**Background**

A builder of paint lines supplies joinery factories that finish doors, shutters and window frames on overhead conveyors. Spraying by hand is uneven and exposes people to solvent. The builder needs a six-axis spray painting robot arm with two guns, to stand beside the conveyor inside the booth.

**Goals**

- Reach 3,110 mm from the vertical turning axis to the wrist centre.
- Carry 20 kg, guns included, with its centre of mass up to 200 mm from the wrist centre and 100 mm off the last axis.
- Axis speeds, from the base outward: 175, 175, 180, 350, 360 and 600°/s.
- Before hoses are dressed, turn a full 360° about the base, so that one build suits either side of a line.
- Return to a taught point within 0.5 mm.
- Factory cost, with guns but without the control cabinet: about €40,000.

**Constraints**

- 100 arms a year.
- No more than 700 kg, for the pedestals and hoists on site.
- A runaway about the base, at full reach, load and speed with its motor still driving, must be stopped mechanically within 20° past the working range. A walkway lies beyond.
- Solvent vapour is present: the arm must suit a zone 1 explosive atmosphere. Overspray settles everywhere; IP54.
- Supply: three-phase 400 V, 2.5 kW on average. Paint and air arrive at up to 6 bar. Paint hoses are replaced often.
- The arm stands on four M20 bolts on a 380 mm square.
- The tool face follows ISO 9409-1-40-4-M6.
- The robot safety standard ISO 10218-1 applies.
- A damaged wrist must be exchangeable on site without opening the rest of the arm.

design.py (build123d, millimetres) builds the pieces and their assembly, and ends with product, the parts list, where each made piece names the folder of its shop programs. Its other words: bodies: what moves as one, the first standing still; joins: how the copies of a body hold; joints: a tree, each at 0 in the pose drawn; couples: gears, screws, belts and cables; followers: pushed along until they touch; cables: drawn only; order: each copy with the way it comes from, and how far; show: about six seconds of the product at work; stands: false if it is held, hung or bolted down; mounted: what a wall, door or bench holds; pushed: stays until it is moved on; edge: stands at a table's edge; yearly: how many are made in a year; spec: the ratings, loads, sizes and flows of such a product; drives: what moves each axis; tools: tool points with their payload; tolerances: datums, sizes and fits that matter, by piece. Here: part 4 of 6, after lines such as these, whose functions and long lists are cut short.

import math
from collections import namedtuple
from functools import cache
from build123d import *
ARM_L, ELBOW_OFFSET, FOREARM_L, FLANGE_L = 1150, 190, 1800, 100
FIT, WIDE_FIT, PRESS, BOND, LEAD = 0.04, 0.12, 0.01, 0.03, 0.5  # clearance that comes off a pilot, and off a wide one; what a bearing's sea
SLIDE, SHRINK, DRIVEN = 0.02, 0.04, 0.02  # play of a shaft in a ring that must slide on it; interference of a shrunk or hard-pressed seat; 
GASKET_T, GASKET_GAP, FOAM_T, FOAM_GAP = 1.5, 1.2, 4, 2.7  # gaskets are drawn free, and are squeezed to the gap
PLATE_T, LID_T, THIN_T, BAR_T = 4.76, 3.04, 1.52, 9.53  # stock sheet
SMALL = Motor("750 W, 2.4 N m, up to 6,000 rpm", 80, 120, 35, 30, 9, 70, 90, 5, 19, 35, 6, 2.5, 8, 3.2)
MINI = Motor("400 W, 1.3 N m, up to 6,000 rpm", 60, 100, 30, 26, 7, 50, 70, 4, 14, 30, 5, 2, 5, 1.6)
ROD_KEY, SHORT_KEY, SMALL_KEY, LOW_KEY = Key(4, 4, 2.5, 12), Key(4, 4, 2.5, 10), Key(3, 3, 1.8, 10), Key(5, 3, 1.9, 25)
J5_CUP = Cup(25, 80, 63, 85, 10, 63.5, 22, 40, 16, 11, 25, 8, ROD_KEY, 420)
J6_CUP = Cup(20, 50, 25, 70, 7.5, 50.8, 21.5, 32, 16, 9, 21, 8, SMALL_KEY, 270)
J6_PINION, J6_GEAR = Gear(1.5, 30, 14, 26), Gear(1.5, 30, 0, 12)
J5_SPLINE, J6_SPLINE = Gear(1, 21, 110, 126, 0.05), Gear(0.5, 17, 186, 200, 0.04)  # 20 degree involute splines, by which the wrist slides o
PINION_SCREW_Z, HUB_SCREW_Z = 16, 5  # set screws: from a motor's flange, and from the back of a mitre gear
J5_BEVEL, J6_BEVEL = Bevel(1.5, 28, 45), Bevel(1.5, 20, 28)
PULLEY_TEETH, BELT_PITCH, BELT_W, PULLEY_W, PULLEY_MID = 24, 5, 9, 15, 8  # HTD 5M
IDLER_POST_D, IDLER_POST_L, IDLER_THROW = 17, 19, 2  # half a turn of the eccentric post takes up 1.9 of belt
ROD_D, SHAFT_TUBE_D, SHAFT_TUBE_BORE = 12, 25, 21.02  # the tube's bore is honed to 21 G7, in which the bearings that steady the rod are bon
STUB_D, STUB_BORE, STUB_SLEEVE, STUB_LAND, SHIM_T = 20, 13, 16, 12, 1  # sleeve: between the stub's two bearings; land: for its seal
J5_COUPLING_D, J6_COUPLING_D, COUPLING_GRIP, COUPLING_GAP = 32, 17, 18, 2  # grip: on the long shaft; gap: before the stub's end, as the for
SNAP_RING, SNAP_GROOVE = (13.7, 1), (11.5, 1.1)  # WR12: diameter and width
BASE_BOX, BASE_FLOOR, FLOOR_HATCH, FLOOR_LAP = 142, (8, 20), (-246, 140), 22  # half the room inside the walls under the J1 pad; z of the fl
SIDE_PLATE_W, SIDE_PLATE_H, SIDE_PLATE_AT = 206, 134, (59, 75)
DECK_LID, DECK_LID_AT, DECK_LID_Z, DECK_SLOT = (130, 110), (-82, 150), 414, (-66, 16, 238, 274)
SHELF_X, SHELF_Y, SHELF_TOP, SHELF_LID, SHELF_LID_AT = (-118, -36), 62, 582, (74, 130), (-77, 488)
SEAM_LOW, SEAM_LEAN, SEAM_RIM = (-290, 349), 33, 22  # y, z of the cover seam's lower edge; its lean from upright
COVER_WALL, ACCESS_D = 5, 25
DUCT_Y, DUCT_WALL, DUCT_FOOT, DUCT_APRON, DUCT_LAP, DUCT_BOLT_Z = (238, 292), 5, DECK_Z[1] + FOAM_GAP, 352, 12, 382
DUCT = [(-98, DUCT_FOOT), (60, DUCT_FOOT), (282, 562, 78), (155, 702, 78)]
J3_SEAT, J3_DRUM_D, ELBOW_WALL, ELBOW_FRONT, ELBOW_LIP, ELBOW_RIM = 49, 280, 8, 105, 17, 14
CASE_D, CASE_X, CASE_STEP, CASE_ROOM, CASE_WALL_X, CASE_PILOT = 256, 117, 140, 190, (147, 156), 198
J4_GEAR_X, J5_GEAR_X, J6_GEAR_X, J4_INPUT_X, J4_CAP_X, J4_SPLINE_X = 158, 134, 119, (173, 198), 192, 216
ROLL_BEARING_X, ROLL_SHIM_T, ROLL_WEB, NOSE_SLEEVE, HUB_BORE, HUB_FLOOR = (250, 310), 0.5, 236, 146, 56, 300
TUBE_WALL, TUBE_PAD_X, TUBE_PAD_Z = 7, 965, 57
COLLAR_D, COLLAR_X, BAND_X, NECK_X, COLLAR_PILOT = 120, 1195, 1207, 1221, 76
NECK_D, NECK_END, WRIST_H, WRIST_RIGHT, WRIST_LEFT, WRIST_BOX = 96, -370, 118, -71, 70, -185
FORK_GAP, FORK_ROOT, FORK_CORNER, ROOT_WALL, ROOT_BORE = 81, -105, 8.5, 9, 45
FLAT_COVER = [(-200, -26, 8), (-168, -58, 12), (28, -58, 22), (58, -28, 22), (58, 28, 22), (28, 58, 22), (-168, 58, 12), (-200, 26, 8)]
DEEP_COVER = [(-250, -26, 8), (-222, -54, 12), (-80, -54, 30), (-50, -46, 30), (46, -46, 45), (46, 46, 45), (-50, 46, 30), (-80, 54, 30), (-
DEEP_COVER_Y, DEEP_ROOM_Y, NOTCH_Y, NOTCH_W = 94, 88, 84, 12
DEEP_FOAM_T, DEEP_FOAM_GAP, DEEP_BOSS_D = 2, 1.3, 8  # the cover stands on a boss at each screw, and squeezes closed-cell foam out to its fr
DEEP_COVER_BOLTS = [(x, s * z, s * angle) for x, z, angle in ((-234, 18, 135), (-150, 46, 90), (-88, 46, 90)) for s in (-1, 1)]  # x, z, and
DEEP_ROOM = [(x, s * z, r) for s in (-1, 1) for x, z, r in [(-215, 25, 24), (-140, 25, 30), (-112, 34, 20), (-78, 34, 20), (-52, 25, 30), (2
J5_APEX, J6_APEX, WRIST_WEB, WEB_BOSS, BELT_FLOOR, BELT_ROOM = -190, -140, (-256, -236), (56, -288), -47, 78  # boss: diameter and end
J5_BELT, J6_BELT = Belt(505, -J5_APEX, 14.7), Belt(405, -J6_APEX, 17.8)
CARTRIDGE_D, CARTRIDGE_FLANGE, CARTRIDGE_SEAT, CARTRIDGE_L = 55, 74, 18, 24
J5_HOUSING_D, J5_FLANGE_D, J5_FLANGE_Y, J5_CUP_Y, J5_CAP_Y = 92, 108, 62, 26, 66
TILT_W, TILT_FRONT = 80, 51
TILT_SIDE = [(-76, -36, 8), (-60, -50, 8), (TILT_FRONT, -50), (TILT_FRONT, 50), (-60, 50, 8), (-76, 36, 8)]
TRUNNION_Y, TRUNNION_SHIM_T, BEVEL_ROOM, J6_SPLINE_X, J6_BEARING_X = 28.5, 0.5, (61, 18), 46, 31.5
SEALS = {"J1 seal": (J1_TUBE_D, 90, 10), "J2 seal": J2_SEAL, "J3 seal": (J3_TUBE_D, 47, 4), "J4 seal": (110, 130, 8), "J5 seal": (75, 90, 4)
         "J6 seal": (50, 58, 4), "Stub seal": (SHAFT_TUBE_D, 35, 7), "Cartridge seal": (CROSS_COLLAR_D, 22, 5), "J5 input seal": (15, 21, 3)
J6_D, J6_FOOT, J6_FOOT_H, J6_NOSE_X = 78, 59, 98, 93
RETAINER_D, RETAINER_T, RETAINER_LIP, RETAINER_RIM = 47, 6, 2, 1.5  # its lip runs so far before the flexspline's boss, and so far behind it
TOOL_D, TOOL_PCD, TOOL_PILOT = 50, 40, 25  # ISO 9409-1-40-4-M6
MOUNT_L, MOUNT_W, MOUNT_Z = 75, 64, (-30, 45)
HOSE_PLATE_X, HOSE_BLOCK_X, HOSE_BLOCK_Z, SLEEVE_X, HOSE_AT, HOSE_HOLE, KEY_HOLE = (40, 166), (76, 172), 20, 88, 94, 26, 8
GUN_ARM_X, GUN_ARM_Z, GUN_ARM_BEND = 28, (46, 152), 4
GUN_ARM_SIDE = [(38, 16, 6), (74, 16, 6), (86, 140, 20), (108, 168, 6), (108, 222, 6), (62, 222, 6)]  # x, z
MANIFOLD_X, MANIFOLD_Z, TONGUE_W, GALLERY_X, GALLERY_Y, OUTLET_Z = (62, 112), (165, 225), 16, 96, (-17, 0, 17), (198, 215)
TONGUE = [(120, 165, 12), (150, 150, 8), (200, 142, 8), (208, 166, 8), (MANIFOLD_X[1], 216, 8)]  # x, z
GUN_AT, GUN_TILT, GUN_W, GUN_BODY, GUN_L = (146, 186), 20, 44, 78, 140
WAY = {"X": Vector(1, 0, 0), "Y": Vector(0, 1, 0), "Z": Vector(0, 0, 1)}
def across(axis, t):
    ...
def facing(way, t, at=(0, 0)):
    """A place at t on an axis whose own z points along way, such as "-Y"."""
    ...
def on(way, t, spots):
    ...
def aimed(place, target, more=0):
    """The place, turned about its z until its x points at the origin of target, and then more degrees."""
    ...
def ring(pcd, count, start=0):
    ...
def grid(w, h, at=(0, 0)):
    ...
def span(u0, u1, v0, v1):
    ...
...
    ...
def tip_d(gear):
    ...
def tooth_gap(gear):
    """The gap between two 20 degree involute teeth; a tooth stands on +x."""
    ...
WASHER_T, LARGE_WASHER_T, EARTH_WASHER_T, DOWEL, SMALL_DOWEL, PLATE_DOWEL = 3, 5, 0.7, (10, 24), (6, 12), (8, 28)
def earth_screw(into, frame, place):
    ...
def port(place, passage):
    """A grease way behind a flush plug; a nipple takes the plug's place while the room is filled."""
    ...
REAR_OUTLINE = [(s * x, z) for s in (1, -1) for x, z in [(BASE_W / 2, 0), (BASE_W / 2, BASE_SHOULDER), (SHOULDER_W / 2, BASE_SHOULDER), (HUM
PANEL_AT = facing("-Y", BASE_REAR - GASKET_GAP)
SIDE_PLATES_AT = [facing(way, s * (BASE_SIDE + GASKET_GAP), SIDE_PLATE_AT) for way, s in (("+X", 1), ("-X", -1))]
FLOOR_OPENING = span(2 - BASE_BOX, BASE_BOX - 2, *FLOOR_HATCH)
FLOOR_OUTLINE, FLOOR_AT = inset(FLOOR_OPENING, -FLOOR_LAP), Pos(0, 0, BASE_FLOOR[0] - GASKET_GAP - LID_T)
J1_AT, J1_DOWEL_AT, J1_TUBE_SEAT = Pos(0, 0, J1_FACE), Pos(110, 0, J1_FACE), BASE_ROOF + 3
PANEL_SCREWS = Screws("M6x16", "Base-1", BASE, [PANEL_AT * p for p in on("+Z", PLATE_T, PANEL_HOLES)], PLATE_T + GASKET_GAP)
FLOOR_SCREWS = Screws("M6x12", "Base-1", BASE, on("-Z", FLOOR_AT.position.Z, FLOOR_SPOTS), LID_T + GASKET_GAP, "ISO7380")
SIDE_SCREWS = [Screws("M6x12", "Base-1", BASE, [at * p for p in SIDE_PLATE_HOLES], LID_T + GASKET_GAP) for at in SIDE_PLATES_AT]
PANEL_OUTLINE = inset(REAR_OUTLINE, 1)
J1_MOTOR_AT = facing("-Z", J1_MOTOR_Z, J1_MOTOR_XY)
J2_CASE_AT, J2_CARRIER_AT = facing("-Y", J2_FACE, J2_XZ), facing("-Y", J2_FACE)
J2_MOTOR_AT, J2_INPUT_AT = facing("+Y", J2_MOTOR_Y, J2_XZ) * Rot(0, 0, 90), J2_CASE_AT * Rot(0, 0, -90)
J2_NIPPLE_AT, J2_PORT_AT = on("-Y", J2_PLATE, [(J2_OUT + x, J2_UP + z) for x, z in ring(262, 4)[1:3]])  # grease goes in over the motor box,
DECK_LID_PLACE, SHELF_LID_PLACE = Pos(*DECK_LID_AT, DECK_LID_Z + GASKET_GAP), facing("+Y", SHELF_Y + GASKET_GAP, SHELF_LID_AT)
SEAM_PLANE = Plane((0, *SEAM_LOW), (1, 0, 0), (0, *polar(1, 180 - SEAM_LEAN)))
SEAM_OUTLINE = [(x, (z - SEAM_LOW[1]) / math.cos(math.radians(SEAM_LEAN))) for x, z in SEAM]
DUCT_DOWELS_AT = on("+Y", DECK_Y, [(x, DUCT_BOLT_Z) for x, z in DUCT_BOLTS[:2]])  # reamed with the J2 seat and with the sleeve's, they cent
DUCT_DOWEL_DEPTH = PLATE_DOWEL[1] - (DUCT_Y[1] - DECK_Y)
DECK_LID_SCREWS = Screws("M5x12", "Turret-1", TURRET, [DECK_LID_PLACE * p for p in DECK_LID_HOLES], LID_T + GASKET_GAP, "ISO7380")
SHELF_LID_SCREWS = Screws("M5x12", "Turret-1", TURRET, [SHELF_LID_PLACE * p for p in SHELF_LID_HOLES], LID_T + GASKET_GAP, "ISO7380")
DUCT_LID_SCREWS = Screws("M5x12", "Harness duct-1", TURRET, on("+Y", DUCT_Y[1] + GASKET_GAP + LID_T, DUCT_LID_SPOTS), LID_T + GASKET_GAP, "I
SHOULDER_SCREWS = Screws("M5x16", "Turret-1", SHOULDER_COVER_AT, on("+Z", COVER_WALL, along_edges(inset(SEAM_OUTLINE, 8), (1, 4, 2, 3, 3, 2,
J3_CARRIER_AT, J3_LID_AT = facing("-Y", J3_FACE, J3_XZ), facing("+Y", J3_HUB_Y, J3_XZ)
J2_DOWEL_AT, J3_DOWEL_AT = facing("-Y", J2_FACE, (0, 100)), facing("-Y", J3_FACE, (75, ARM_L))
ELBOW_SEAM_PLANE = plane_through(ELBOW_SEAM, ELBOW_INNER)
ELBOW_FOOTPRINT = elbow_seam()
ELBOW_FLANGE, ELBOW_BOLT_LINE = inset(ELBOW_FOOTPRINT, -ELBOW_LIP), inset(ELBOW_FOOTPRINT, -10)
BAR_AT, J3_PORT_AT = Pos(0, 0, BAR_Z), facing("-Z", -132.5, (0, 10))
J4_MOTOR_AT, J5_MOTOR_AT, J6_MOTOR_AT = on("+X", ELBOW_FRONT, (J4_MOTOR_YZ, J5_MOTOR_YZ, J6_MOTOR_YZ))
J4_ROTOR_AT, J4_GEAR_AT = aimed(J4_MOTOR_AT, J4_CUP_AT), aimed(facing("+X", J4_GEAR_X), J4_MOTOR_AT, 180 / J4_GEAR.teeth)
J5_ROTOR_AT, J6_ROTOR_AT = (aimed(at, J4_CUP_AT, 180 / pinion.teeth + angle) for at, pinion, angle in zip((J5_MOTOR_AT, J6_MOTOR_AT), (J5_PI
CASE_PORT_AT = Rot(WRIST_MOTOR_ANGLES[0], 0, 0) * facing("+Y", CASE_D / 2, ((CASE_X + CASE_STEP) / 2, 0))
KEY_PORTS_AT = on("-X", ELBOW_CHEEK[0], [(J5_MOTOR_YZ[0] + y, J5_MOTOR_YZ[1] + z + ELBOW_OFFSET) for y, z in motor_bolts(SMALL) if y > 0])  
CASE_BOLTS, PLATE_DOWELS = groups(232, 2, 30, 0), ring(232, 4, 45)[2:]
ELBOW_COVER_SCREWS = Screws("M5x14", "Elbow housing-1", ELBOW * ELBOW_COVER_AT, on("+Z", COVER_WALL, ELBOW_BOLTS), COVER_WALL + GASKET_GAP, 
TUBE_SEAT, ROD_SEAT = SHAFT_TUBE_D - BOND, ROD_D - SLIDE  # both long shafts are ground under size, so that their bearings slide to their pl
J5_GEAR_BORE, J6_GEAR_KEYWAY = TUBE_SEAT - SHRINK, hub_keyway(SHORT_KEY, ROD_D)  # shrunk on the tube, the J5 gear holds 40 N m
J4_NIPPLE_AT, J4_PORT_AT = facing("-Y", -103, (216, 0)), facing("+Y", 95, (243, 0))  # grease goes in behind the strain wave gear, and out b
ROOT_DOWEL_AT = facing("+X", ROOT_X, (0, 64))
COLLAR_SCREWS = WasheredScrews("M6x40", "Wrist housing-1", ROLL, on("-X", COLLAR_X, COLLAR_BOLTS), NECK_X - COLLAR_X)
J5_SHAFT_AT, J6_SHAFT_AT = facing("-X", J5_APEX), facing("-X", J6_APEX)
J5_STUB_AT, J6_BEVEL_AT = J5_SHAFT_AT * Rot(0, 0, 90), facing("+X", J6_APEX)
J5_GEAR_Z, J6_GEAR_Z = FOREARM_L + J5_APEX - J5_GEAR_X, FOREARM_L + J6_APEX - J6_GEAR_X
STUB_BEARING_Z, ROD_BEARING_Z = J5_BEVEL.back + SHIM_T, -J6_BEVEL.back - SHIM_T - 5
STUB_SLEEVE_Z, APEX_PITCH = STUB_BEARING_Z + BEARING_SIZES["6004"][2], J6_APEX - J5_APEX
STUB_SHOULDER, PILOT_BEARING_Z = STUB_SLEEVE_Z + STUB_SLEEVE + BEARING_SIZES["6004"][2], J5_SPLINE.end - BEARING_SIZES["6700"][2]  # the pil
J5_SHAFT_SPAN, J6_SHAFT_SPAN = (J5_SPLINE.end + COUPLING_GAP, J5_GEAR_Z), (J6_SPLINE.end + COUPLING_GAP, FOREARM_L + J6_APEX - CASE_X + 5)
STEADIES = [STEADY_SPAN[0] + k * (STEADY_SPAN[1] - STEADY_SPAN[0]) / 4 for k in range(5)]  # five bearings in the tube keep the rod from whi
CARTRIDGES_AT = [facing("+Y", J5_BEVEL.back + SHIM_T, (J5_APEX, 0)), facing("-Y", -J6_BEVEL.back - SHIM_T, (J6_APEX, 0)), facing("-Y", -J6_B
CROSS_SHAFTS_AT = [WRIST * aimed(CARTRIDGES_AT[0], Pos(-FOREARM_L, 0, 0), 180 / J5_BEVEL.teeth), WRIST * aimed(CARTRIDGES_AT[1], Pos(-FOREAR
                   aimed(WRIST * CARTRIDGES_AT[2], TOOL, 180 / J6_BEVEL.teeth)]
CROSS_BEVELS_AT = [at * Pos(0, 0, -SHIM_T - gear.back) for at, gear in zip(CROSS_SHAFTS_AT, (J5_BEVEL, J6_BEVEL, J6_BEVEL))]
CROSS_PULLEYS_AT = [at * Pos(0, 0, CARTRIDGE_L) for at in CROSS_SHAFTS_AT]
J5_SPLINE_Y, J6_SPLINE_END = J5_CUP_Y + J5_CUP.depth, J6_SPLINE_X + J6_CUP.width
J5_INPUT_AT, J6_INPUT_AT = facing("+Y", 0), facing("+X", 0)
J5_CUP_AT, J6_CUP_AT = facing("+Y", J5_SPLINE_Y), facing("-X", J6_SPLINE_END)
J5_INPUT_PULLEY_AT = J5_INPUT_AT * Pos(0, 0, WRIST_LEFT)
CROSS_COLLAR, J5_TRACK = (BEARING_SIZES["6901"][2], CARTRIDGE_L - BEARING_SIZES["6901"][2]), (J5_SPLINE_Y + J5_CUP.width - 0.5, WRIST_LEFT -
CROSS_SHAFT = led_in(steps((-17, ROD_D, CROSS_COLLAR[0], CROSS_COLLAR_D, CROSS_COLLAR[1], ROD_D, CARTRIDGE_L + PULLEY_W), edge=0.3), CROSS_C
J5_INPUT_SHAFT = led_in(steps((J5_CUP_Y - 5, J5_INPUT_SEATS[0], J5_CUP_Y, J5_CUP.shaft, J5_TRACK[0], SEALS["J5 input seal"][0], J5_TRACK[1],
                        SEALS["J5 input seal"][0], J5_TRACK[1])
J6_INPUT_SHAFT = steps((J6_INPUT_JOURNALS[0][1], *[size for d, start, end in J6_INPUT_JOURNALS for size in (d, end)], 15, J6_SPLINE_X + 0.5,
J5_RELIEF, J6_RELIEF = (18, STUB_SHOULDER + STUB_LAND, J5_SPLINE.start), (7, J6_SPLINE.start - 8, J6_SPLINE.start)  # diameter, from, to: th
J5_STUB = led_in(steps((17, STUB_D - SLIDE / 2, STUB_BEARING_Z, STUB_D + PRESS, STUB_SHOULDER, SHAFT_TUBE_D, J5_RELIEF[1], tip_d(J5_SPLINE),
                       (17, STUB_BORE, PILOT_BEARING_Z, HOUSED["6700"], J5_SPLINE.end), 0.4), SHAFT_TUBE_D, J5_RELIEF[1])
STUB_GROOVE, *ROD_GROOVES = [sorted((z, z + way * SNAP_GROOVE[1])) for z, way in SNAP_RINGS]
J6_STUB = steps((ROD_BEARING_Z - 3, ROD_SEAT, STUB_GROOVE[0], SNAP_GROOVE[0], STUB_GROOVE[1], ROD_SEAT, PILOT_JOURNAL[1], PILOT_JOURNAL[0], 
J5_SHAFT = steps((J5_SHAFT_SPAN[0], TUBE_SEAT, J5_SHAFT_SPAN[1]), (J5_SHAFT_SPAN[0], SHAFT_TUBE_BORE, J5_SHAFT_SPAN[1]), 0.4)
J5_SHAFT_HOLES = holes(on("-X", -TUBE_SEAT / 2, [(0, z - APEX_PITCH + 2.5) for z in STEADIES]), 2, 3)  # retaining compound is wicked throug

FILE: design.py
J6_SHAFT = steps((J6_SHAFT_SPAN[0], *[size for start, end in ROD_GROOVES for size in (ROD_SEAT, start, SNAP_GROOVE[0], end)], ROD_SEAT, J6_SHAFT_SPAN[1]), edge=0.4)

CROSS_SHAFT_KEYS = [(ROD_KEY, ROD_D, -8), (ROD_KEY, ROD_D, CARTRIDGE_L + PULLEY_MID - 0.5)]  # key, diameter, middle
J5_INPUT_KEYS = [(J5_CUP.key, J5_CUP.shaft, J5_SPLINE_Y - 1), (ROD_KEY, ROD_D, WRIST_LEFT + PULLEY_MID - 0.5)]
J6_INPUT_KEYS = [(ROD_KEY, ROD_D, J6_BEVEL.back - 7), (J6_CUP.key, J6_CUP.shaft, J6_SPLINE_END + 2)]
J5_STUB_KEYS = [(LOW_KEY, STUB_D, J5_BEVEL.back - 13.5)]  # a low key, as the shaft is hollow
J6_STUB_KEYS, J6_SHAFT_KEYS = [(ROD_KEY, ROD_D, 7 - J6_BEVEL.back)], [(SHORT_KEY, ROD_D, J6_GEAR_Z - J6_GEAR.end / 2)]


def make_shaft(profile, keys):
    with BuildPart() as shaft:
        add(turned(profile))
        for key, d, z in keys:
            with BuildSketch(Plane(key_seat(key, d, z))):
                SlotOverall(key.length, key.width)
            extrude(amount=key.height, mode=Mode.SUBTRACT)
    return shaft.part


def make_splined_shaft(profile, keys, spline, relief):
    with BuildPart() as shaft:
        add(make_shaft(profile, keys))
        cut(turned(steps((relief[1], 2 * relief[0], relief[2]), (relief[1], *relief[::2]), 0)))
        with PolarLocations(0, spline.teeth):
            add(tooth_gap(spline), mode=Mode.SUBTRACT)
    return shaft.part


def spline_bore(spline):
    return spline.module * (spline.teeth - 2)


def coupling_blank(spline, d, seat):
    """A cone at its mouth finds the stub; the long shaft is shrunk in behind the teeth, and ends on them."""
    mouth, floor = spline.start + COUPLING_GAP, spline.end + COUPLING_GAP
    bore = [(tip_d(spline) + 1, mouth), (spline_bore(spline), mouth + spline.module + 0.5), (spline_bore(spline), floor), (seat, floor), (seat, floor + COUPLING_GRIP)]
    return broken([(d, mouth), (d, floor + COUPLING_GRIP), *bore[::-1]], LEAD)


def broached(spline):
    """What the broach takes out of a coupling: the stub's spline without its backlash, and with room over the tips."""
    teeth = spline._replace(end=spline.end + COUPLING_GAP, backlash=0)
    with BuildPart() as room:
        add(rod(tip_d(teeth) + 0.2, "Z", teeth.start, teeth.end))
        with PolarLocations(0, teeth.teeth):
            add(tooth_gap(teeth), mode=Mode.SUBTRACT)
        add(rod(spline_bore(teeth), "Z", teeth.start, teeth.end))
    return room.part


def make_coupling(blank, spline):
    with BuildPart() as coupling:
        add(turned(blank))
        cut(broached(spline))
    return coupling.part


J6_COUPLING_BORE = ROD_SEAT - 3 * PRESS  # it holds 20 N m on the rod
J5_COUPLING, J6_COUPLING = coupling_blank(J5_SPLINE, J5_COUPLING_D, J5_GEAR_BORE), coupling_blank(J6_SPLINE, J6_COUPLING_D, J6_COUPLING_BORE)


def make_j5_coupling():
    return make_coupling(J5_COUPLING, J5_SPLINE)


def make_j6_coupling():
    return make_coupling(J6_COUPLING, J6_SPLINE)


def make_j5_shaft():
    return make_turned(J5_SHAFT, "Z", J5_SHAFT_HOLES)


def make_j5_stub_shaft():
    return make_splined_shaft(J5_STUB, J5_STUB_KEYS, J5_SPLINE, J5_RELIEF)


def make_j6_stub_shaft():
    return make_splined_shaft(J6_STUB, J6_STUB_KEYS, J6_SPLINE, J6_RELIEF)


def make_j6_shaft():
    return make_shaft(J6_SHAFT, J6_SHAFT_KEYS)


def make_cross_shaft():
    return make_shaft(CROSS_SHAFT, CROSS_SHAFT_KEYS)


def make_j5_input_shaft():
    return make_shaft(J5_INPUT_SHAFT, J5_INPUT_KEYS)


def make_j6_input_shaft():
    return make_shaft(J6_INPUT_SHAFT, J6_INPUT_KEYS)


Keyed = namedtuple("Keyed", "shaft frame key d z")
KEYS = {hub: Keyed(shaft, frame, *keyway) for shaft, frame, keyways, hubs in [  # by the hub that each drives
    *[(f"Cross shaft-{k + 1}", CROSS_SHAFTS_AT[k], CROSS_SHAFT_KEYS, (bevel, f"Pulley-{k + 1}")) for k, bevel in enumerate(("J5 driven mitre gear-1", "J6 mitre gear-2", "J6 mitre gear-3"))],
    ("J5 input shaft-1", WRIST * J5_INPUT_AT, J5_INPUT_KEYS, ("J5 wave generator-1", "Pulley-4")), ("J6 input shaft-1", TILT * J6_INPUT_AT, J6_INPUT_KEYS, ("J6 mitre gear-4", "J6 wave generator-1")),
    ("J5 stub shaft-1", WRIST * J5_STUB_AT, J5_STUB_KEYS, ("J5 driving mitre gear-1",)), ("J6 stub shaft-1", WRIST * J6_SHAFT_AT, J6_STUB_KEYS, ("J6 mitre gear-1",)),
    ("J6 shaft-1", WRIST * J6_SHAFT_AT, J6_SHAFT_KEYS, ("J6 gear-1",))]
    for hub, keyway in zip(hubs, keyways)}
SET_SCREWS = {into: set_screw(into, ROLL * at, z, motor.shaft / 2) for into, at, z, motor in (
    ("J4 pinion-1", J4_ROTOR_AT, PINION_SCREW_Z, SMALL), ("J5 pinion-1", J5_ROTOR_AT, PINION_SCREW_Z, SMALL), ("J6 pinion-1", J6_ROTOR_AT, PINION_SCREW_Z / 2, MINI))}
SET_SCREWS |= {hub: set_screw(hub, at, z, key_top(KEYS[hub].key, KEYS[hub].d), length) for hub, at, z, length in [  # each stands on its key, and only keeps the hub from sliding
    *[(f"Pulley-{k + 1}", at, PULLEY_MID, 8) for k, at in enumerate([*CROSS_PULLEYS_AT, WRIST * J5_INPUT_PULLEY_AT])],
    ("J5 driving mitre gear-1", WRIST * J5_STUB_AT, J5_BEVEL.back - HUB_SCREW_Z, 4), ("J5 driven mitre gear-1", CROSS_BEVELS_AT[0], J5_BEVEL.back - HUB_SCREW_Z, 8),
    *[(f"J6 mitre gear-{k + 1}", at, J6_BEVEL.back - HUB_SCREW_Z, 4) for k, at in enumerate([WRIST * J6_BEVEL_AT, *CROSS_BEVELS_AT[1:], TILT * J6_INPUT_AT])],
    ("J5 wave generator-1", WRIST * J5_CUP_AT, -J5_CUP.hub_l / 2, 4), ("J6 wave generator-1", TILT * J6_CUP_AT, -J6_CUP.hub_l / 2, 4)]}


def key_name(key):
    return f"Key {key.width}x{key.height}x{key.length}"


def key_of(hub):
    alike = [other for other, keyed in KEYS.items() if keyed.key == KEYS[hub].key]
    return f"{key_name(KEYS[hub].key)}-{alike.index(hub) + 1}"


def keys(key):
    piece = make_key(key)
    return [keyed.frame * key_seat(*keyed[2:]) * piece for keyed in KEYS.values() if keyed.key == key]


# ================================================================ wrist
NECK_START, NECK_PAD_X, NECK_PAD_Y = NECK_X - FOREARM_L, NECK_X - FOREARM_L + 36, -NECK_D / 2 - 4
CARTRIDGE_BOLTS = on("+Z", CARTRIDGE_L, ring(64, 4, 45))
FLAT_COVER_AT = facing("-Y", WRIST_RIGHT - GASKET_GAP)
IDLERS_AT = [at * Pos(belt.centres / 2, belt.idler, CARTRIDGE_SEAT) for at, belt in zip(CARTRIDGES_AT, (J5_BELT, J6_BELT))]
IDLER_SCREWS = [Screws("M4x25", "Wrist housing-1", WRIST, [at * Pos(IDLER_THROW, 0, IDLER_POST_L)], IDLER_POST_L, "ISO7380") for at in IDLERS_AT]
CARTRIDGE_SCREWS = [Screws("M4x12", "Wrist housing-1", WRIST, [at * p for p in CARTRIDGE_BOLTS], CARTRIDGE_L - CARTRIDGE_SEAT, "ISO10642") for at in CARTRIDGES_AT]
J5_HOUSING_SCREWS = Screws("M3x16", "Wrist housing-1", WRIST, on("+Y", WRIST_LEFT, ring(100, 10, 18)), WRIST_LEFT - J5_FLANGE_Y, "ISO10642")
J5_SPLINE_SCREWS = Screws("M4x25", "J5 reducer housing-1", WRIST, on("+Y", J5_CAP_Y, ring(75, 12)), J5_CAP_Y - J5_SPLINE_Y)
J5_CUP_SCREWS = Screws("M5x12", "Tilting body-1", TILT, on("+Y", J5_CUP_Y + 5, ring(30, 8)), 5)  # class 12.9; the cup is ordered with holes for M5, to hold its peak torque by friction
FLAT_COVER_SCREWS = Screws("M4x10", "Wrist housing-1", WRIST, on("-Y", WRIST_RIGHT - GASKET_GAP - LID_T, [(-191, 0), (49, 0)] + [(x, z) for x in (-156, -68, 20) for z in (-49, 49)]), LID_T + GASKET_GAP, "ISO7380")
DEEP_COVER_SCREWS = Screws("M4x20", "Wrist housing-1", WRIST, on("+Y", NOTCH_Y - 1, [(x, z) for x, z, angle in DEEP_COVER_BOLTS]), NOTCH_Y - 1 - WRIST_LEFT)
ROOT_CAP_SCREWS = Screws("M4x12", "Wrist housing-1", WRIST, on("+X", FORK_ROOT + 5, ring(54, 4, 45)), 5, "ISO10642")
# The gear room and the tilting body are filled to two thirds with NLGI 00 grease, each by an upper plug, and drained by a lower one
WRIST_PORTS_AT, TILT_PORTS_AT = [facing("+Z", 56.6, (J5_APEX - J5_BEVEL.back + HUB_SCREW_Z, 0)), facing("-Z", -WRIST_H / 2 - 0.5, (J6_APEX, 0))], [facing(way, s * TILT_SIDE[3][1], (0, -5)) for way, s in (("+Z", 1), ("-Z", -1))]
BELT_RECESS = grid(BELT_ROOM - J6_APEX, BELT_ROOM, (J6_APEX / 2, 0))

STUB_SEAL_X = J5_APEX - STUB_SHOULDER - 1
WEB_SEATS = [*seat(BONDED["6004"] + 1, "X", WRIST_WEB[1], WRIST_WEB[1] - 2, kind="counterbore"),  # a step leads the bearings in, as a disc can't cut a chamfer
             *seat(BONDED["6004"], "X", WRIST_WEB[1] - 2, J5_APEX - STUB_SHOULDER, kind="counterbore"), *seat(SEALS["Stub seal"][1], "X", J5_APEX - STUB_SHOULDER, STUB_SEAL_X - SEALS["Stub seal"][2], kind="counterbore")]
WRIST_HOLES = [*seat(COLLAR_PILOT, "X", NECK_START, NECK_START + 4), *seat(30, "X", WEB_BOSS[1], WRIST_WEB[1], kind="counterbore"), *seat(ROOT_BORE, "X", FORK_ROOT, FORK_ROOT - ROOT_WALL), *ROOT_CAP_SCREWS.tapped(ROOT_WALL),
               *[hole for at in WRIST_PORTS_AT for hole in port(at, 19)], *witness("+Z", WRIST_H / 2 + 0.5, (0, FORK_GAP / 2 + 5)),
               *within(Pos(FOREARM_L, 0, 0), COLLAR_SCREWS.tapped(20)), *holes(on("-Y", NECK_PAD_Y, [(NECK_PAD_X, z) for z in (-13, 0, 13)]), 4, 5, "tap"),
               *seat(CARTRIDGE_FLANGE + 0.4, "Y", WRIST_LEFT, WRIST_LEFT - 6, (J5_APEX, 0)), *[hole for at, wall in zip(CARTRIDGES_AT, (8, 8, 7)) for hole in holes([at * Pos(0, 0, CARTRIDGE_SEAT)], CARTRIDGE_D, wall + 4, "seat")],
               *seat(J5_FLANGE_D + 0.4, "Y", WRIST_LEFT, J5_FLANGE_Y), *seat(J5_HOUSING_D, "Y", J5_FLANGE_Y, FORK_GAP / 2 - 4), *J5_HOUSING_SCREWS.tapped(),
               *[hole for bolts in CARTRIDGE_SCREWS for hole in bolts.tapped(9)], *FLAT_COVER_SCREWS.tapped(), *DEEP_COVER_SCREWS.tapped(),
               *holes([IDLERS_AT[0] * Pos(IDLER_THROW, 0, CARTRIDGE_L - CARTRIDGE_SEAT)], IDLER_POST_D + 2 * IDLER_THROW + 1, CARTRIDGE_L - CARTRIDGE_SEAT, "seat"),
               *IDLER_SCREWS[0].tapped(), *IDLER_SCREWS[1].tapped(-BELT_FLOOR - FORK_GAP / 2)]


def wrist_loft(wall=0):
    """The neck flows from the round tube into the box of the wrist."""
    neck, box = NECK_D / 2 - wall, (WRIST_RIGHT + 3 + wall, WRIST_LEFT - 3 - wall, WRIST_H / 2 - wall, 22 - wall)
    with BuildPart() as feature:
        for x, y0, y1, z, r in ((NECK_END, -neck, neck, neck, neck - 0.5), (WRIST_BOX, *box), (WRIST_BOX + 35, *box)):
            with BuildSketch(across("X", x)):
                add(outline(span(y0, y1, -z, z), r))
        loft(ruled=True)
    return feature.part


def fork(stock=0):
    return span(FORK_ROOT + stock, 100, stock - FORK_GAP / 2, FORK_GAP / 2 - stock)

@cache
def wrist_casting(stock=0):
    """stock: what the foundry leaves in the fork."""
    with BuildPart() as wrist:
        add(solid_of([(COLLAR_D, NECK_START), (COLLAR_D, NECK_START + 16), (NECK_D, NECK_START + 20), (NECK_D - 0.4, NECK_END + 12)], "X"))
        add(wrist_loft())
        add(prism(inset(FLAT_COVER, -1.5), "Y", WRIST_RIGHT, WRIST_LEFT))
        add(prism(inset(DEEP_COVER[:2] + [(-150, -54, 8), (-150, 54, 8)] + DEEP_COVER[-2:], -1), "Y", 10, WRIST_LEFT))
        add(prism(grid(16, 44, (NECK_PAD_X, 0)), "Y", -30, NECK_PAD_Y, r=7))  # pad for a hose guide
        cut(prism(fork(stock), "Z", -100, 100, r=FORK_CORNER), prism(BELT_RECESS, "Y", WRIST_RIGHT, BELT_FLOOR, r=BELT_ROOM / 2 - 0.5))
        cut(solid_of([(68, NECK_START), (68, NECK_START + 20), (NECK_D - 15, NECK_START + 34), (NECK_D - 15, NECK_END + 12)], "X"),  # rooms for shafts and gears
            wrist_loft(TUBE_WALL) & rod(200, "X", NECK_START, WRIST_WEB[0]), prism(span(-40, 56, -42, 42), "X", WRIST_WEB[1], FORK_ROOT - ROOT_WALL, r=20))
        add(solid_of([(WEB_BOSS[0], WEB_BOSS[1]), (WEB_BOSS[0] + 2, WRIST_WEB[0])], "X"))  # boss for the stub's bearings and seal
        cut(rod(24, "X", WEB_BOSS[1], WRIST_WEB[1]))
    return wrist.part


def make_wrist_housing():
    return make_machined(wrist_casting(), WRIST_HOLES + WEB_SEATS)


ROD_BEARING_X, END_COVER = J6_APEX - ROD_BEARING_Z, (21, 3.5)
ROOT_CAP_END = FORK_ROOT + 9
ROOT_CAP = steps((ROD_BEARING_X - 5, ROOT_BORE - FIT, FORK_ROOT, 64, FORK_ROOT + ROOT_CAP_SCREWS.grip, 30, ROOT_CAP_END),
                 (ROD_BEARING_X - 5, BONDED["6801"], ROD_BEARING_X, 18, ROOT_CAP_END - END_COVER[1], END_COVER[0], ROOT_CAP_END), 0.3)


def make_root_cap():
    return make_turned(ROOT_CAP, "X", ROOT_CAP_SCREWS.clear())


def make_flat_wrist_cover():
    return make_lid(FLAT_COVER, within(FLAT_COVER_AT, FLAT_COVER_SCREWS.clear()))


def deep_cover_casting():
    with BuildPart() as cover:
        add(prism(DEEP_COVER, "Y", WRIST_LEFT, DEEP_COVER_Y, edge=4))
        cut(prism(DEEP_ROOM, "Y", WRIST_LEFT, DEEP_ROOM_Y))
        with BuildSketch(across("Y", NOTCH_Y)):
            for x, z, angle in DEEP_COVER_BOLTS:
                with Locations(Pos(x, z) * Rot(0, 0, angle)):
                    SlotCenterPoint((NOTCH_W, 0), (0, 0), NOTCH_W)
        extrude(amount=DEEP_COVER_Y - NOTCH_Y, dir=WAY["Y"], mode=Mode.SUBTRACT)
    return cover.part


def make_deep_wrist_cover():
    with BuildPart() as cover:
        add(deep_cover_casting())
        with BuildSketch(across("Y", WRIST_LEFT)):  # the joint face is milled back round the bosses
            add(outline(inset(DEEP_COVER, -1)))
            with Locations(*[(x, z) for x, z, angle in DEEP_COVER_BOLTS]):
                Circle(DEEP_BOSS_D / 2, mode=Mode.SUBTRACT)
        extrude(amount=DEEP_FOAM_GAP, dir=WAY["Y"], mode=Mode.SUBTRACT)
        machine(DEEP_COVER_SCREWS.clear(1))
    return cover.part


IDLER_POST = steps((0, IDLER_POST_D, IDLER_POST_L - BEARING_SIZES["6201"][2], BEARING_SIZES["6201"][0] - BOND, IDLER_POST_L), edge=0.3)  # the bearing is bonded on
IDLER_POST_HOLES = within(IDLERS_AT[0], IDLER_SCREWS[0].clear()) + holes([Pos(-3.6, 0, IDLER_POST_L)], 2, 6, "drill")  # the second hole takes the pin that turns it


def make_idler_post():
    return make_turned(IDLER_POST, "Z", IDLER_POST_HOLES)


TRUNNION_END, CARTRIDGE_SEAL_Z = TRUNNION_Y + 7, 9
# No anvil reaches behind the inner rings of the tilting body's bearings, so both trunnions slide in by hand, and are bonded with a medium-strength retaining compound once the shims are chosen.
CARTRIDGE_NOSE, J5_NOSE_D = (BEARING_SIZES[size][0] - SLIDE for size in ("6810", "6714"))
CARTRIDGE = steps((0, CARTRIDGE_NOSE, TRUNNION_END - J6_BEVEL.back - SHIM_T, CARTRIDGE_D - FIT, CARTRIDGE_SEAT, CARTRIDGE_FLANGE, CARTRIDGE_L),
                  (0, HOUSED["6901"], CROSS_COLLAR[0], SEALS["Cartridge seal"][1], CARTRIDGE_SEAL_Z + SEALS["Cartridge seal"][2], 18, CROSS_COLLAR[1], HOUSED["6901"], CARTRIDGE_L), 0.3)
CARTRIDGE_HOLES = within(CARTRIDGES_AT[0], CARTRIDGE_SCREWS[0].clear())
J5_NOSE_Y, J5_LAND_Y = TRUNNION_Y + 0.5, TRUNNION_END + TRUNNION_SHIM_T  # the shim is chosen to leave the two trunnion bearings 0 to 0.05 of end play
J5_HOUSING = steps((J5_NOSE_Y, J5_NOSE_D, J5_LAND_Y, SEALS["J5 seal"][0], FORK_GAP / 2, J5_HOUSING_D - WIDE_FIT, J5_FLANGE_Y, J5_FLANGE_D, WRIST_LEFT), (J5_NOSE_Y, 65, J5_SPLINE_Y, J5_CUP.d, WRIST_LEFT), 0.3)
J5_HOUSING_HOLES = J5_HOUSING_SCREWS.clear() + J5_SPLINE_SCREWS.tapped(J5_SPLINE_Y - FORK_GAP / 2 + 1)
J5_CAP_START = J5_SPLINE_Y + J5_CUP.width
J5_CAP = steps((J5_CAP_START, J5_CUP.d - FIT, J5_CAP_Y, 50, WRIST_LEFT), (J5_CAP_START, 66, J5_CAP_START + 1.5, 18, J5_CAP_START + 2.5, SEALS["J5 input seal"][1], WRIST_LEFT - 6, BONDED["6901"], WRIST_LEFT))
J5_CAP_HOLES = holes(J5_SPLINE_SCREWS.places, CLEARANCE[4], J5_CAP_Y - J5_CAP_START)


def make_bearing_cartridge():
    return make_turned(CARTRIDGE, "Z", CARTRIDGE_HOLES)


def make_j5_reducer_housing():
    return make_turned(J5_HOUSING, "Y", J5_HOUSING_HOLES)


def make_j5_cap():
    return make_turned(J5_CAP, "Y", J5_CAP_HOLES)


J6_CUP_X = J6_SPLINE_END + J6_CUP.depth
J6_RACE_X = (J6_CUP_X + RETAINER_LIP, J6_CUP_X + RETAINER_LIP + BEARING_SIZES["RB4010"][2])
J6_CUP_BOLTS, TOOL_DOWEL_AT = ring(24, 8), facing("+X", FLANGE_L, (0, TOOL_PCD / 2))
J6_SPLINE_SCREWS = Screws("M3x14", "Tilting body-1", TILT, on("+X", J6_SPLINE_END, [(y, z) for y, z in ring(62, 12, 15) if abs(z) > 15]), J6_CUP.width)
J6_CUP_SCREWS = Screws("M4x18", "Tool flange-1", TILT, on("-X", J6_CUP_X - 5, J6_CUP_BOLTS), 5 + RETAINER_T)
J6_HOUSING_SCREWS = Screws("M5x16", "Tilting body-1", TILT, on("+X", J6_FOOT, grid(44, 80)), J6_FOOT - TILT_FRONT)
J6_NOSE_SCREWS = Screws("M3x12", "J6 housing-1", TILT, on("+X", J6_NOSE_X, ring(72, 8, 22.5)), J6_NOSE_X - J6_RACE_X[1])
TOOL_SCREWS = Screws("M6x20", "Tool flange-1", TOOL, on("+X", 12.5, ring(TOOL_PCD, 4, 45)), 12.5)

TILT_BACK = TILT_SIDE[0][0]
TILT_HOLES = [*seat(SEALS["J5 seal"][1], "Y", TILT_W / 2, J5_LAND_Y), *seat(BONDED["6714"], "Y", J5_LAND_Y, TRUNNION_Y), *seat(81, "Y", TRUNNION_Y, J5_CUP_Y + 1.5, kind="counterbore"),
              *seat(J5_CUP.boss, "Y", J5_CUP_Y + 1.5, J5_CUP_Y), *seat(BONDED["6800"], "Y", J5_CUP_Y, J5_CUP_Y - 5),
              *seat(SEALS["Trunnion seal"][1], "Y", -TILT_W / 2, -J5_LAND_Y), *seat(BONDED["6810"], "Y", -J5_LAND_Y, -TRUNNION_Y), *seat(BEVEL_ROOM[0], "Y", -TRUNNION_Y, BEVEL_ROOM[1]),
              *holes([facing("+Y", J5_CUP_Y - 5)], 15, J5_CUP_Y - 5 - BEVEL_ROOM[1]),
              *seat(J6_CUP.d, "X", TILT_FRONT, J6_SPLINE_X), *seat(54, "X", J6_SPLINE_X, J6_SPLINE_X - 1), *seat(BONDED["6801"], "X", J6_SPLINE_X - 1, J6_BEARING_X), *holes([facing("+X", J6_BEARING_X)], 18, 4),
              *seat(BONDED["6801"], "X", TILT_BACK, -J6_BEARING_X), *holes([facing("-X", -J6_BEARING_X)], 18, 4),
              *holes(on("+Y", J5_CUP_Y + 1.5, ring(52, 2, 90)), 6, J5_CUP_Y + 1.5 - BEVEL_ROOM[1]), *holes(on("+X", J6_SPLINE_X - 1, ring(40, 2, 90)), 6, 26),  # grease ways to the two strain wave gears
              *[hole for at in TILT_PORTS_AT for hole in port(at, 21)], *witness("+Z", TILT_SIDE[3][1], (0, 24)),
              *J5_CUP_SCREWS.tapped(J5_CUP_Y - BEVEL_ROOM[1]), *J6_SPLINE_SCREWS.tapped(), *J6_HOUSING_SCREWS.tapped()]


def make_tilting_body():
    with BuildPart() as body:
        with BuildSketch(across("Y", 0)):
            add(outline(TILT_SIDE))
        extrude(amount=TILT_W / 2, both=True)
        machine(TILT_HOLES)
    return body.part


J6_HOUSING_HOLES = [*seat(J6_CUP.d, "X", TILT_FRONT, J6_SPLINE_END + 4), *seat(BEARING_SIZES["RB4010"][1] + FIT, "X", J6_RACE_X[1], J6_RACE_X[0]), *seat(58, "X", J6_RACE_X[0], J6_SPLINE_END + 4),
                    *J6_HOUSING_SCREWS.clear(), *J6_NOSE_SCREWS.tapped()]


def make_j6_housing():
    with BuildPart() as housing:
        with BuildSketch(across("X", TILT_FRONT)):
            RectangleRounded(J6_D, J6_FOOT_H, 20)
        extrude(amount=J6_FOOT - TILT_FRONT)
        add(rod(J6_D - 0.5, "X", J6_FOOT, J6_RACE_X[1]))
        machine(J6_HOUSING_HOLES)
    return housing.part


# The nose ring and the retainer's spigot are faced to suit the crossed roller bearing, so that the screws nip each ring by 0.02. The flange is pressed in, and its spigot centres the flexspline.
J6_NOSE = steps((J6_RACE_X[1], J6_D, J6_NOSE_X), (J6_RACE_X[1], 55, J6_NOSE_X - 4, SEALS["J6 seal"][1], J6_NOSE_X), 0.3)
J6_NOSE_HOLES = J6_NOSE_SCREWS.clear() + witness("-Y", -J6_D / 2, (J6_NOSE_X - 3.2, 0))
TOOL_SPIGOT_X, TOOL_BACK, RACE_BORE = J6_CUP_X - 4, J6_CUP_X + RETAINER_T, BEARING_SIZES["RB4010"][0]
TOOL_FLANGE = steps((TOOL_SPIGOT_X, J6_CUP.bore - SLIDE / 2, TOOL_BACK, RACE_BORE + PRESS, J6_RACE_X[1], TOOL_D, FLANGE_L), (TOOL_SPIGOT_X, 0, FLANGE_L - 6, TOOL_PILOT, FLANGE_L))
TOOL_FLANGE_HOLES = [*J6_CUP_SCREWS.tapped(), *within(Pos(-FLANGE_L, 0, 0), TOOL_SCREWS.tapped()), *dowel_holes(TOOL_DOWEL_AT, *SMALL_DOWEL, -1), *witness("-Y", -TOOL_D / 2, (FLANGE_L - 3.2, 0))]
RETAINER = steps((J6_CUP_X - RETAINER_RIM, RETAINER_D, J6_RACE_X[0], RACE_BORE - SLIDE, TOOL_BACK), (J6_CUP_X - RETAINER_RIM, J6_CUP.boss + 0.4, J6_CUP_X, J6_CUP.bore + 0.4, TOOL_BACK), 0.3)
RETAINER_HOLES = holes(on("+X", TOOL_BACK, J6_CUP_BOLTS), CLEARANCE[J6_CUP_SCREWS.d], RETAINER_T)


def make_j6_nose_ring():
    return make_turned(J6_NOSE, "X", J6_NOSE_HOLES)


def make_tool_flange():
    return make_turned(TOOL_FLANGE, "X", TOOL_FLANGE_HOLES)


def make_j6_retainer():
    """The presser flange of the crossed roller bearing's inner ring: 105 MPa at the peak torque of J5."""
    return make_turned(RETAINER, "X", RETAINER_HOLES)


# ================================================================ gun set
HOSE_PLATE_AT = Pos(0, 0, MOUNT_Z[0] - PLATE_T)
SLEEVE_AT, REGULATOR_AT = facing("-Z", MOUNT_Z[0] - PLATE_T, (SLEEVE_X, 0)), facing("-Y", -MOUNT_W / 2, (44, -6))
GUNS_AT = [Pos(GUN_AT[0], s * (TONGUE_W + GUN_W) / 2, GUN_AT[1]) * Rot(0, GUN_TILT, 0) for s in (-1, 1)]
INLETS_AT, OUTLETS_AT = on("-Z", MANIFOLD_Z[0], [(GALLERY_X, y) for y in GALLERY_Y]), on("-X", MANIFOLD_X[0], [(y, z) for z in OUTLET_Z for y in GALLERY_Y])
HOSE_PLATE_SCREWS, HOSE_BLOCK_SCREWS, SLEEVE_MOUNT_SCREWS, SLEEVE_BLOCK_SCREWS = (
    Screws(size, into, TOOL, on("-Z", MOUNT_Z[0] - grip, [(x, -25), (x, 25)]), grip) for size, into, x, grip in (
        ("M5x12", "Gun mount-1", 48, PLATE_T), ("M5x16", "Hose block-1", 156, PLATE_T), ("M5x20", "Gun mount-1", SLEEVE_X - 25, PLATE_T + 6), ("M5x25", "Hose block-1", SLEEVE_X + 25, PLATE_T + 6)))
SLEEVE_PLACES = SLEEVE_MOUNT_SCREWS.places + SLEEVE_BLOCK_SCREWS.places
REGULATOR_SCREWS = Screws("M4x25", "Gun mount-1", TOOL, [REGULATOR_AT * p for p in on("+Z", 20, grid(26, 26)[::2])], 20)
ARM_MOUNT_SCREWS, ARM_MANIFOLD_SCREWS = ([Screws("M5x10", into, TOOL, on(way, s * (MOUNT_W / 2 + LID_T), spots), LID_T) for way, s in (("-Y", -1), ("+Y", 1))]
                                         for into, spots in (("Gun mount-1", grid(24, 16, (56, 31))), ("Gun manifold-1", [(70, 174), (84, 183), (84, 207)])))
GUN_EARTH_PLACE = facing("-Z", MANIFOLD_Z[0], (76, -14)) * Rot(0, 0, -90)
GUN_EARTH_SCREW = earth_screw("Gun manifold-1", TOOL, GUN_EARTH_PLACE)
GUN_SCREWS = [Screws("M5x50", "Gun manifold-1", TOOL, [at * p for p in on(way, s * GUN_W / 2, GUN_HOLES)], GUN_W) for at, way, s in zip(GUNS_AT, ("-Y", "+Y"), (-1, 1))]

MOUNT_HOLES = [*TOOL_SCREWS.clear(MOUNT_L - TOOL_SCREWS.grip), *within(Pos(FLANGE_L, 0, 0), dowel_holes(TOOL_DOWEL_AT, *SMALL_DOWEL, 1)), *HOSE_PLATE_SCREWS.tapped(), *SLEEVE_MOUNT_SCREWS.tapped(),
               *REGULATOR_SCREWS.tapped(), *ARM_MOUNT_SCREWS[0].tapped(), *ARM_MOUNT_SCREWS[1].tapped()]


def make_gun_mount():
    with BuildPart() as mount:
        add(prism(span(-MOUNT_W / 2, MOUNT_W / 2, *MOUNT_Z), "X", 0, MOUNT_L, r=3))
        add(rod(TOOL_PILOT - FIT, "X", -4, 0))
        machine(MOUNT_HOLES)
    return mount.part


HOSE_PLATE, HOSE_POCKET = span(*HOSE_PLATE_X, -MOUNT_W / 2, MOUNT_W / 2), span(HOSE_AT - HOSE_HOLE / 2 - 1, HOSE_BLOCK_X[1] - 10, -19, 19)
HOSE_PLATE_CUTS = within(HOSE_PLATE_AT, [hole for bolts in (HOSE_PLATE_SCREWS, HOSE_BLOCK_SCREWS, SLEEVE_MOUNT_SCREWS, SLEEVE_BLOCK_SCREWS) for hole in bolts.clear()]) + holes([Pos(HOSE_AT, 0, PLATE_T)], HOSE_HOLE, PLATE_T)
KEY_HOLES = holes(on("+X", HOSE_BLOCK_X[1], ring(TOOL_PCD, 4, 45)) + on("-X", HOSE_BLOCK_X[0], ring(TOOL_PCD, 4, 45)), KEY_HOLE, 18)  # for a key on the four flange screws, which stay captive
HOSE_BLOCK_HOLES = HOSE_BLOCK_SCREWS.tapped() + SLEEVE_BLOCK_SCREWS.tapped() + KEY_HOLES


def make_hose_plate():
    return make_lid(HOSE_PLATE, HOSE_PLATE_CUTS, thickness=PLATE_T)


def make_hose_block():
    with BuildPart() as block:
        add(prism(span(*HOSE_BLOCK_X, -MOUNT_W / 2, MOUNT_W / 2), "Z", MOUNT_Z[0], HOSE_BLOCK_Z, r=6))
        cut(prism(HOSE_POCKET, "Z", HOSE_BLOCK_Z, MOUNT_Z[0] + 10, r=10), rod(HOSE_HOLE, "Z", MOUNT_Z[0], HOSE_BLOCK_Z, (HOSE_AT, 0)))
        machine(HOSE_BLOCK_HOLES)
    return block.part


GUN_ARM_ROOT = GUN_ARM_X + LID_T + GUN_ARM_BEND
GUN_ARM_CHEEK = [(GUN_ARM_ROOT, GUN_ARM_Z[0]), *GUN_ARM_SIDE, (GUN_ARM_ROOT, GUN_ARM_Z[1])]
GUN_ARM_CUTS = [hole for bolts in ARM_MOUNT_SCREWS + ARM_MANIFOLD_SCREWS for hole in bolts.clear()]


def make_gun_arm():
    half, inner, r = MOUNT_W / 2 + LID_T, GUN_ARM_X + LID_T, GUN_ARM_BEND
    with BuildPart() as arm:
        with BuildSketch(Plane.XY.offset(GUN_ARM_Z[0])):
            add(outline([(GUN_ARM_ROOT, -half), (GUN_ARM_X, -half, r + LID_T), (GUN_ARM_X, half, r + LID_T), (GUN_ARM_ROOT, half),
                         (GUN_ARM_ROOT, MOUNT_W / 2), (inner, MOUNT_W / 2, r), (inner, -MOUNT_W / 2, r), (GUN_ARM_ROOT, -MOUNT_W / 2)]))
        extrude(amount=GUN_ARM_Z[1] - GUN_ARM_Z[0])
        add([prism(GUN_ARM_CHEEK, "Y", s * MOUNT_W / 2, s * half) for s in (-1, 1)])
        machine(GUN_ARM_CUTS)
    return arm.part


MANIFOLD_HOLES = [*holes(INLETS_AT + OUTLETS_AT, G1_8[0], 8, "tap", G1_8[1]), *holes(INLETS_AT, 6, OUTLET_Z[1] + 4 - MANIFOLD_Z[0], "drill"),
                  *holes(OUTLETS_AT, 5, GALLERY_X - MANIFOLD_X[0], "drill"), *ARM_MANIFOLD_SCREWS[0].tapped(), *ARM_MANIFOLD_SCREWS[1].tapped(), *GUN_SCREWS[0].tapped(TONGUE_W), *GUN_EARTH_SCREW.tapped()]


def make_gun_manifold():
    with BuildPart() as manifold:
        with BuildSketch(across("Y", 0)):
            add(outline([*span(*MANIFOLD_X, *MANIFOLD_Z)[:1], *TONGUE, *span(*MANIFOLD_X, *MANIFOLD_Z)[2:]]))
        extrude(amount=MOUNT_W / 2, both=True)
        cut(*[prism(span(MANIFOLD_X[1], 250, 100, 250), "Y", s * TONGUE_W / 2, s * MOUNT_W / 2) for s in (-1, 1)])
        machine(MANIFOLD_HOLES)
    return manifold.part


# ================================================================ gaskets
# The J3 lid, the foot of the bracket, and every flange of a gear room lie metal to metal on anaerobic sealant.
Gasket = namedtuple("Gasket", "seat outer window bolts thickness hole", defaults=[GASKET_T, None])
UNDER = Pos(0, 0, -GASKET_GAP)

GASKETS = {
    "Panel gasket": Gasket(BASE * PANEL_AT * UNDER, PANEL_OUTLINE, inset(REAR_OUTLINE, 24), PANEL_SCREWS),
    "Floor gasket": Gasket(BASE * Pos(0, 0, BASE_FLOOR[0] - GASKET_T), FLOOR_OUTLINE, FLOOR_OPENING, FLOOR_SCREWS),
    "Side gasket": Gasket(BASE * SIDE_PLATES_AT[0] * UNDER, grid(SIDE_PLATE_W, SIDE_PLATE_H), grid(SIDE_PLATE_W - 40, SIDE_PLATE_H - 40), SIDE_SCREWS[0]),
    "Shoulder gasket": Gasket(TURRET * SEAM_PLANE.location, SEAM_OUTLINE, inset(SEAM_OUTLINE, SEAM_RIM), SHOULDER_SCREWS),
    "Deck gasket": Gasket(TURRET * DECK_LID_PLACE * UNDER, grid(*DECK_LID), inset(grid(*DECK_LID), 14), DECK_LID_SCREWS),
    "Inspection gasket": Gasket(TURRET * SHELF_LID_PLACE * UNDER, grid(*SHELF_LID), inset(grid(*SHELF_LID), 14), SHELF_LID_SCREWS),
    "Duct gasket": Gasket(TURRET * facing("-Y", DUCT_Y[1] + GASKET_T), DUCT, inset(DUCT, 14), DUCT_LID_SCREWS),
    "Elbow gasket": Gasket(ELBOW * ELBOW_SEAM_PLANE.location, ELBOW_FLANGE, inset(ELBOW_FOOTPRINT, COVER_WALL), ELBOW_COVER_SCREWS),
    "Flat wrist gasket": Gasket(WRIST * FLAT_COVER_AT * UNDER, FLAT_COVER, [(*at, BELT_ROOM / 2 - 0.5) for at in BELT_RECESS], FLAT_COVER_SCREWS),
    "Deep wrist gasket": Gasket(WRIST * facing("+Y", WRIST_LEFT), DEEP_COVER, DEEP_ROOM, DEEP_COVER_SCREWS, DEEP_FOAM_T, DEEP_BOSS_D + 1)}
FOAM_GASKETS = ("Duct foot gasket", "Deep wrist gasket")


def make_gasket(name):
    gasket = GASKETS[name]
    spots = [(gasket.seat.inverse() * gasket.bolts.frame * place).position for place in gasket.bolts.places]
    with BuildPart() as piece:
        with BuildSketch():
            add(outline(gasket.outer, 8))
            add(outline(gasket.window, 6), mode=Mode.SUBTRACT)
            with Locations(*[(at.X, at.Y) for at in spots]):
                Circle((gasket.hole or CLEARANCE[gasket.bolts.d]) / 2, mode=Mode.SUBTRACT)
        extrude(amount=gasket.thickness)
    return piece.part


# ================================================================ bearings, dowels and plugs
Bearing = namedtuple("Bearing", "size place inner outer bonded floats", defaults=[False, False])  # inner and outer: the copies that hold its rings; bonded: the inner ring; floats: the outer ring
BEARINGS = [
    *[Bearing("6807", ROLL * facing(way, x), "J4 gear-1", "J4 cap-1") for way, x in zip(("+X", "-X"), J4_INPUT_X)],
    *[Bearing("32918", ROLL * facing(way, x), "Roll hub-1", "Nose ring-1") for way, x in zip(("+X", "-X"), ROLL_BEARING_X)],
    Bearing("6805", ROLL * facing("-X", CASE_WALL_X[1]), "J5 shaft-1", "Gear case-1", bonded=True),
    *[Bearing("6805", ROLL * facing("-X", x), "J5 shaft-1", outer, bonded=True, floats=True) for x, outer in ((HUB_FLOOR, "Roll hub-1"), (NECK_X + 3, "Bearing band-1"))],
    *[Bearing("6004", WRIST * J5_SHAFT_AT * Pos(0, 0, z), "J5 stub shaft-1", "Wrist housing-1") for z in (STUB_BEARING_Z, STUB_SLEEVE_Z + STUB_SLEEVE)],
    Bearing("6700", WRIST * J5_SHAFT_AT * Pos(0, 0, PILOT_BEARING_Z), "J6 stub shaft-1", "J5 stub shaft-1", bonded=True),
    Bearing("6801", ROLL * facing("-X", CASE_X), "J6 shaft-1", "Motor plate-1", bonded=True, floats=True),
    *[Bearing("6801", WRIST * J6_SHAFT_AT * Pos(0, 0, z), "J6 shaft-1", "J5 shaft-1", bonded=True) for z in STEADIES],
    Bearing("6801", WRIST * J6_SHAFT_AT * Pos(0, 0, ROD_BEARING_Z), "J6 stub shaft-1", "Root cap-1", bonded=True),
    Bearing("6801", TILT * facing("+X", J6_BEARING_X), "J6 input shaft-1", "Tilting body-1"),
    Bearing("6801", TILT * facing("-X", -J6_BEARING_X), "J6 input shaft-1", "Tilting body-1", bonded=True),
    *[Bearing("6901", WRIST * at * Pos(0, 0, z), f"Cross shaft-{k + 1}", f"Bearing cartridge-{k + 1}") for k, at in enumerate(CARTRIDGES_AT) for z in (0, CROSS_COLLAR[1])],
    *[Bearing("6201", WRIST * at * Pos(0, 0, IDLER_POST_L - 10), f"Idler post-{k + 1}", None, bonded=True) for k, at in enumerate(IDLERS_AT)],  # the belt runs on the outer ring
    Bearing("6901", WRIST * facing("-Y", WRIST_LEFT), "J5 input shaft-1", "J5 cap-1", bonded=True),
    Bearing("6800", WRIST * facing("-Y", J5_CUP_Y), "J5 input shaft-1", "Tilting body-1", bonded=True),
    Bearing("6810", WRIST * facing("-Y", -TRUNNION_Y), "Bearing cartridge-3", "Tilting body-1", bonded=True),
    Bearing("6714", WRIST * facing("+Y", TRUNNION_Y), "J5 reducer housing-1", "Tilting body-1", bonded=True),
    Bearing("RB4010", TILT * facing("+X", J6_RACE_X[0]), "Tool flange-1", "J6 housing-1")]


def rings(size, outer):
    piece = make_bearing_ring(size, outer)
    return [bearing.place * piece for bearing in BEARINGS if bearing.size == size]


def copies(places, piece):
    return [place * piece for place in places]


def dowels(size, places, make=make_dowel):
    return copies([place * Pos(0, 0, -size[1] / 2) for place in places], make(*size))


def on_piece(place, frame, cuts):
    """Holes given in frame, in the coordinates of a bought part that stands at place."""
    return within(frame.inverse() * place, cuts)


J1_RV_AT, J2_RV_AT, J3_RV_AT = BASE * J1_AT, ARM * J2_CARRIER_AT, ARM * J3_CARRIER_AT
# A pilot or a round dowel centres each of these joints; the diamond pin gives toward it, and only clocks the joint.
CARRIER_DOWELS_AT = [aimed(at, centre) for at, centre in ((BASE * J1_DOWEL_AT, J1_RV_AT), (ARM * J2_DOWEL_AT, J2_RV_AT), (ARM * J3_DOWEL_AT, J3_RV_AT))]
SMALL_DOWELS_AT = [aimed(ROLL * ROOT_DOWEL_AT, ROLL), aimed(TILT * TOOL_DOWEL_AT, TILT)]
DUCT_PIN_AT, DUCT_DOWEL_AT = [TURRET * at * Pos(0, 0, -DUCT_DOWEL_DEPTH) for at in DUCT_DOWELS_AT]
PLATE_DOWEL_AT, PLATE_PIN_AT = [ROLL * at for at in on("+X", (ELBOW_FRONT + CASE_X) / 2, PLATE_DOWELS)]
PLATE_PIN = (PLATE_DOWEL[0], CASE_X - ELBOW_FRONT)  # two, back to back in the motor plate: one for the gear case, one for the elbow
LARGE_MOTORS_AT, SMALL_MOTORS_AT = [TURRET * J1_MOTOR_AT, TURRET * J2_MOTOR_AT], [ROLL * J4_MOTOR_AT, ROLL * J5_MOTOR_AT]
PORTS_AT = [at * Pos(0, 0, -1) for at in (TURRET * J2_PORT_AT, ELBOW * J3_PORT_AT, ROLL * CASE_PORT_AT, ROLL * J4_PORT_AT, *[WRIST * at for at in WRIST_PORTS_AT], *[TILT * at for at in TILT_PORTS_AT])]
PORTS_AT += [ELBOW * at for at in KEY_PORTS_AT]
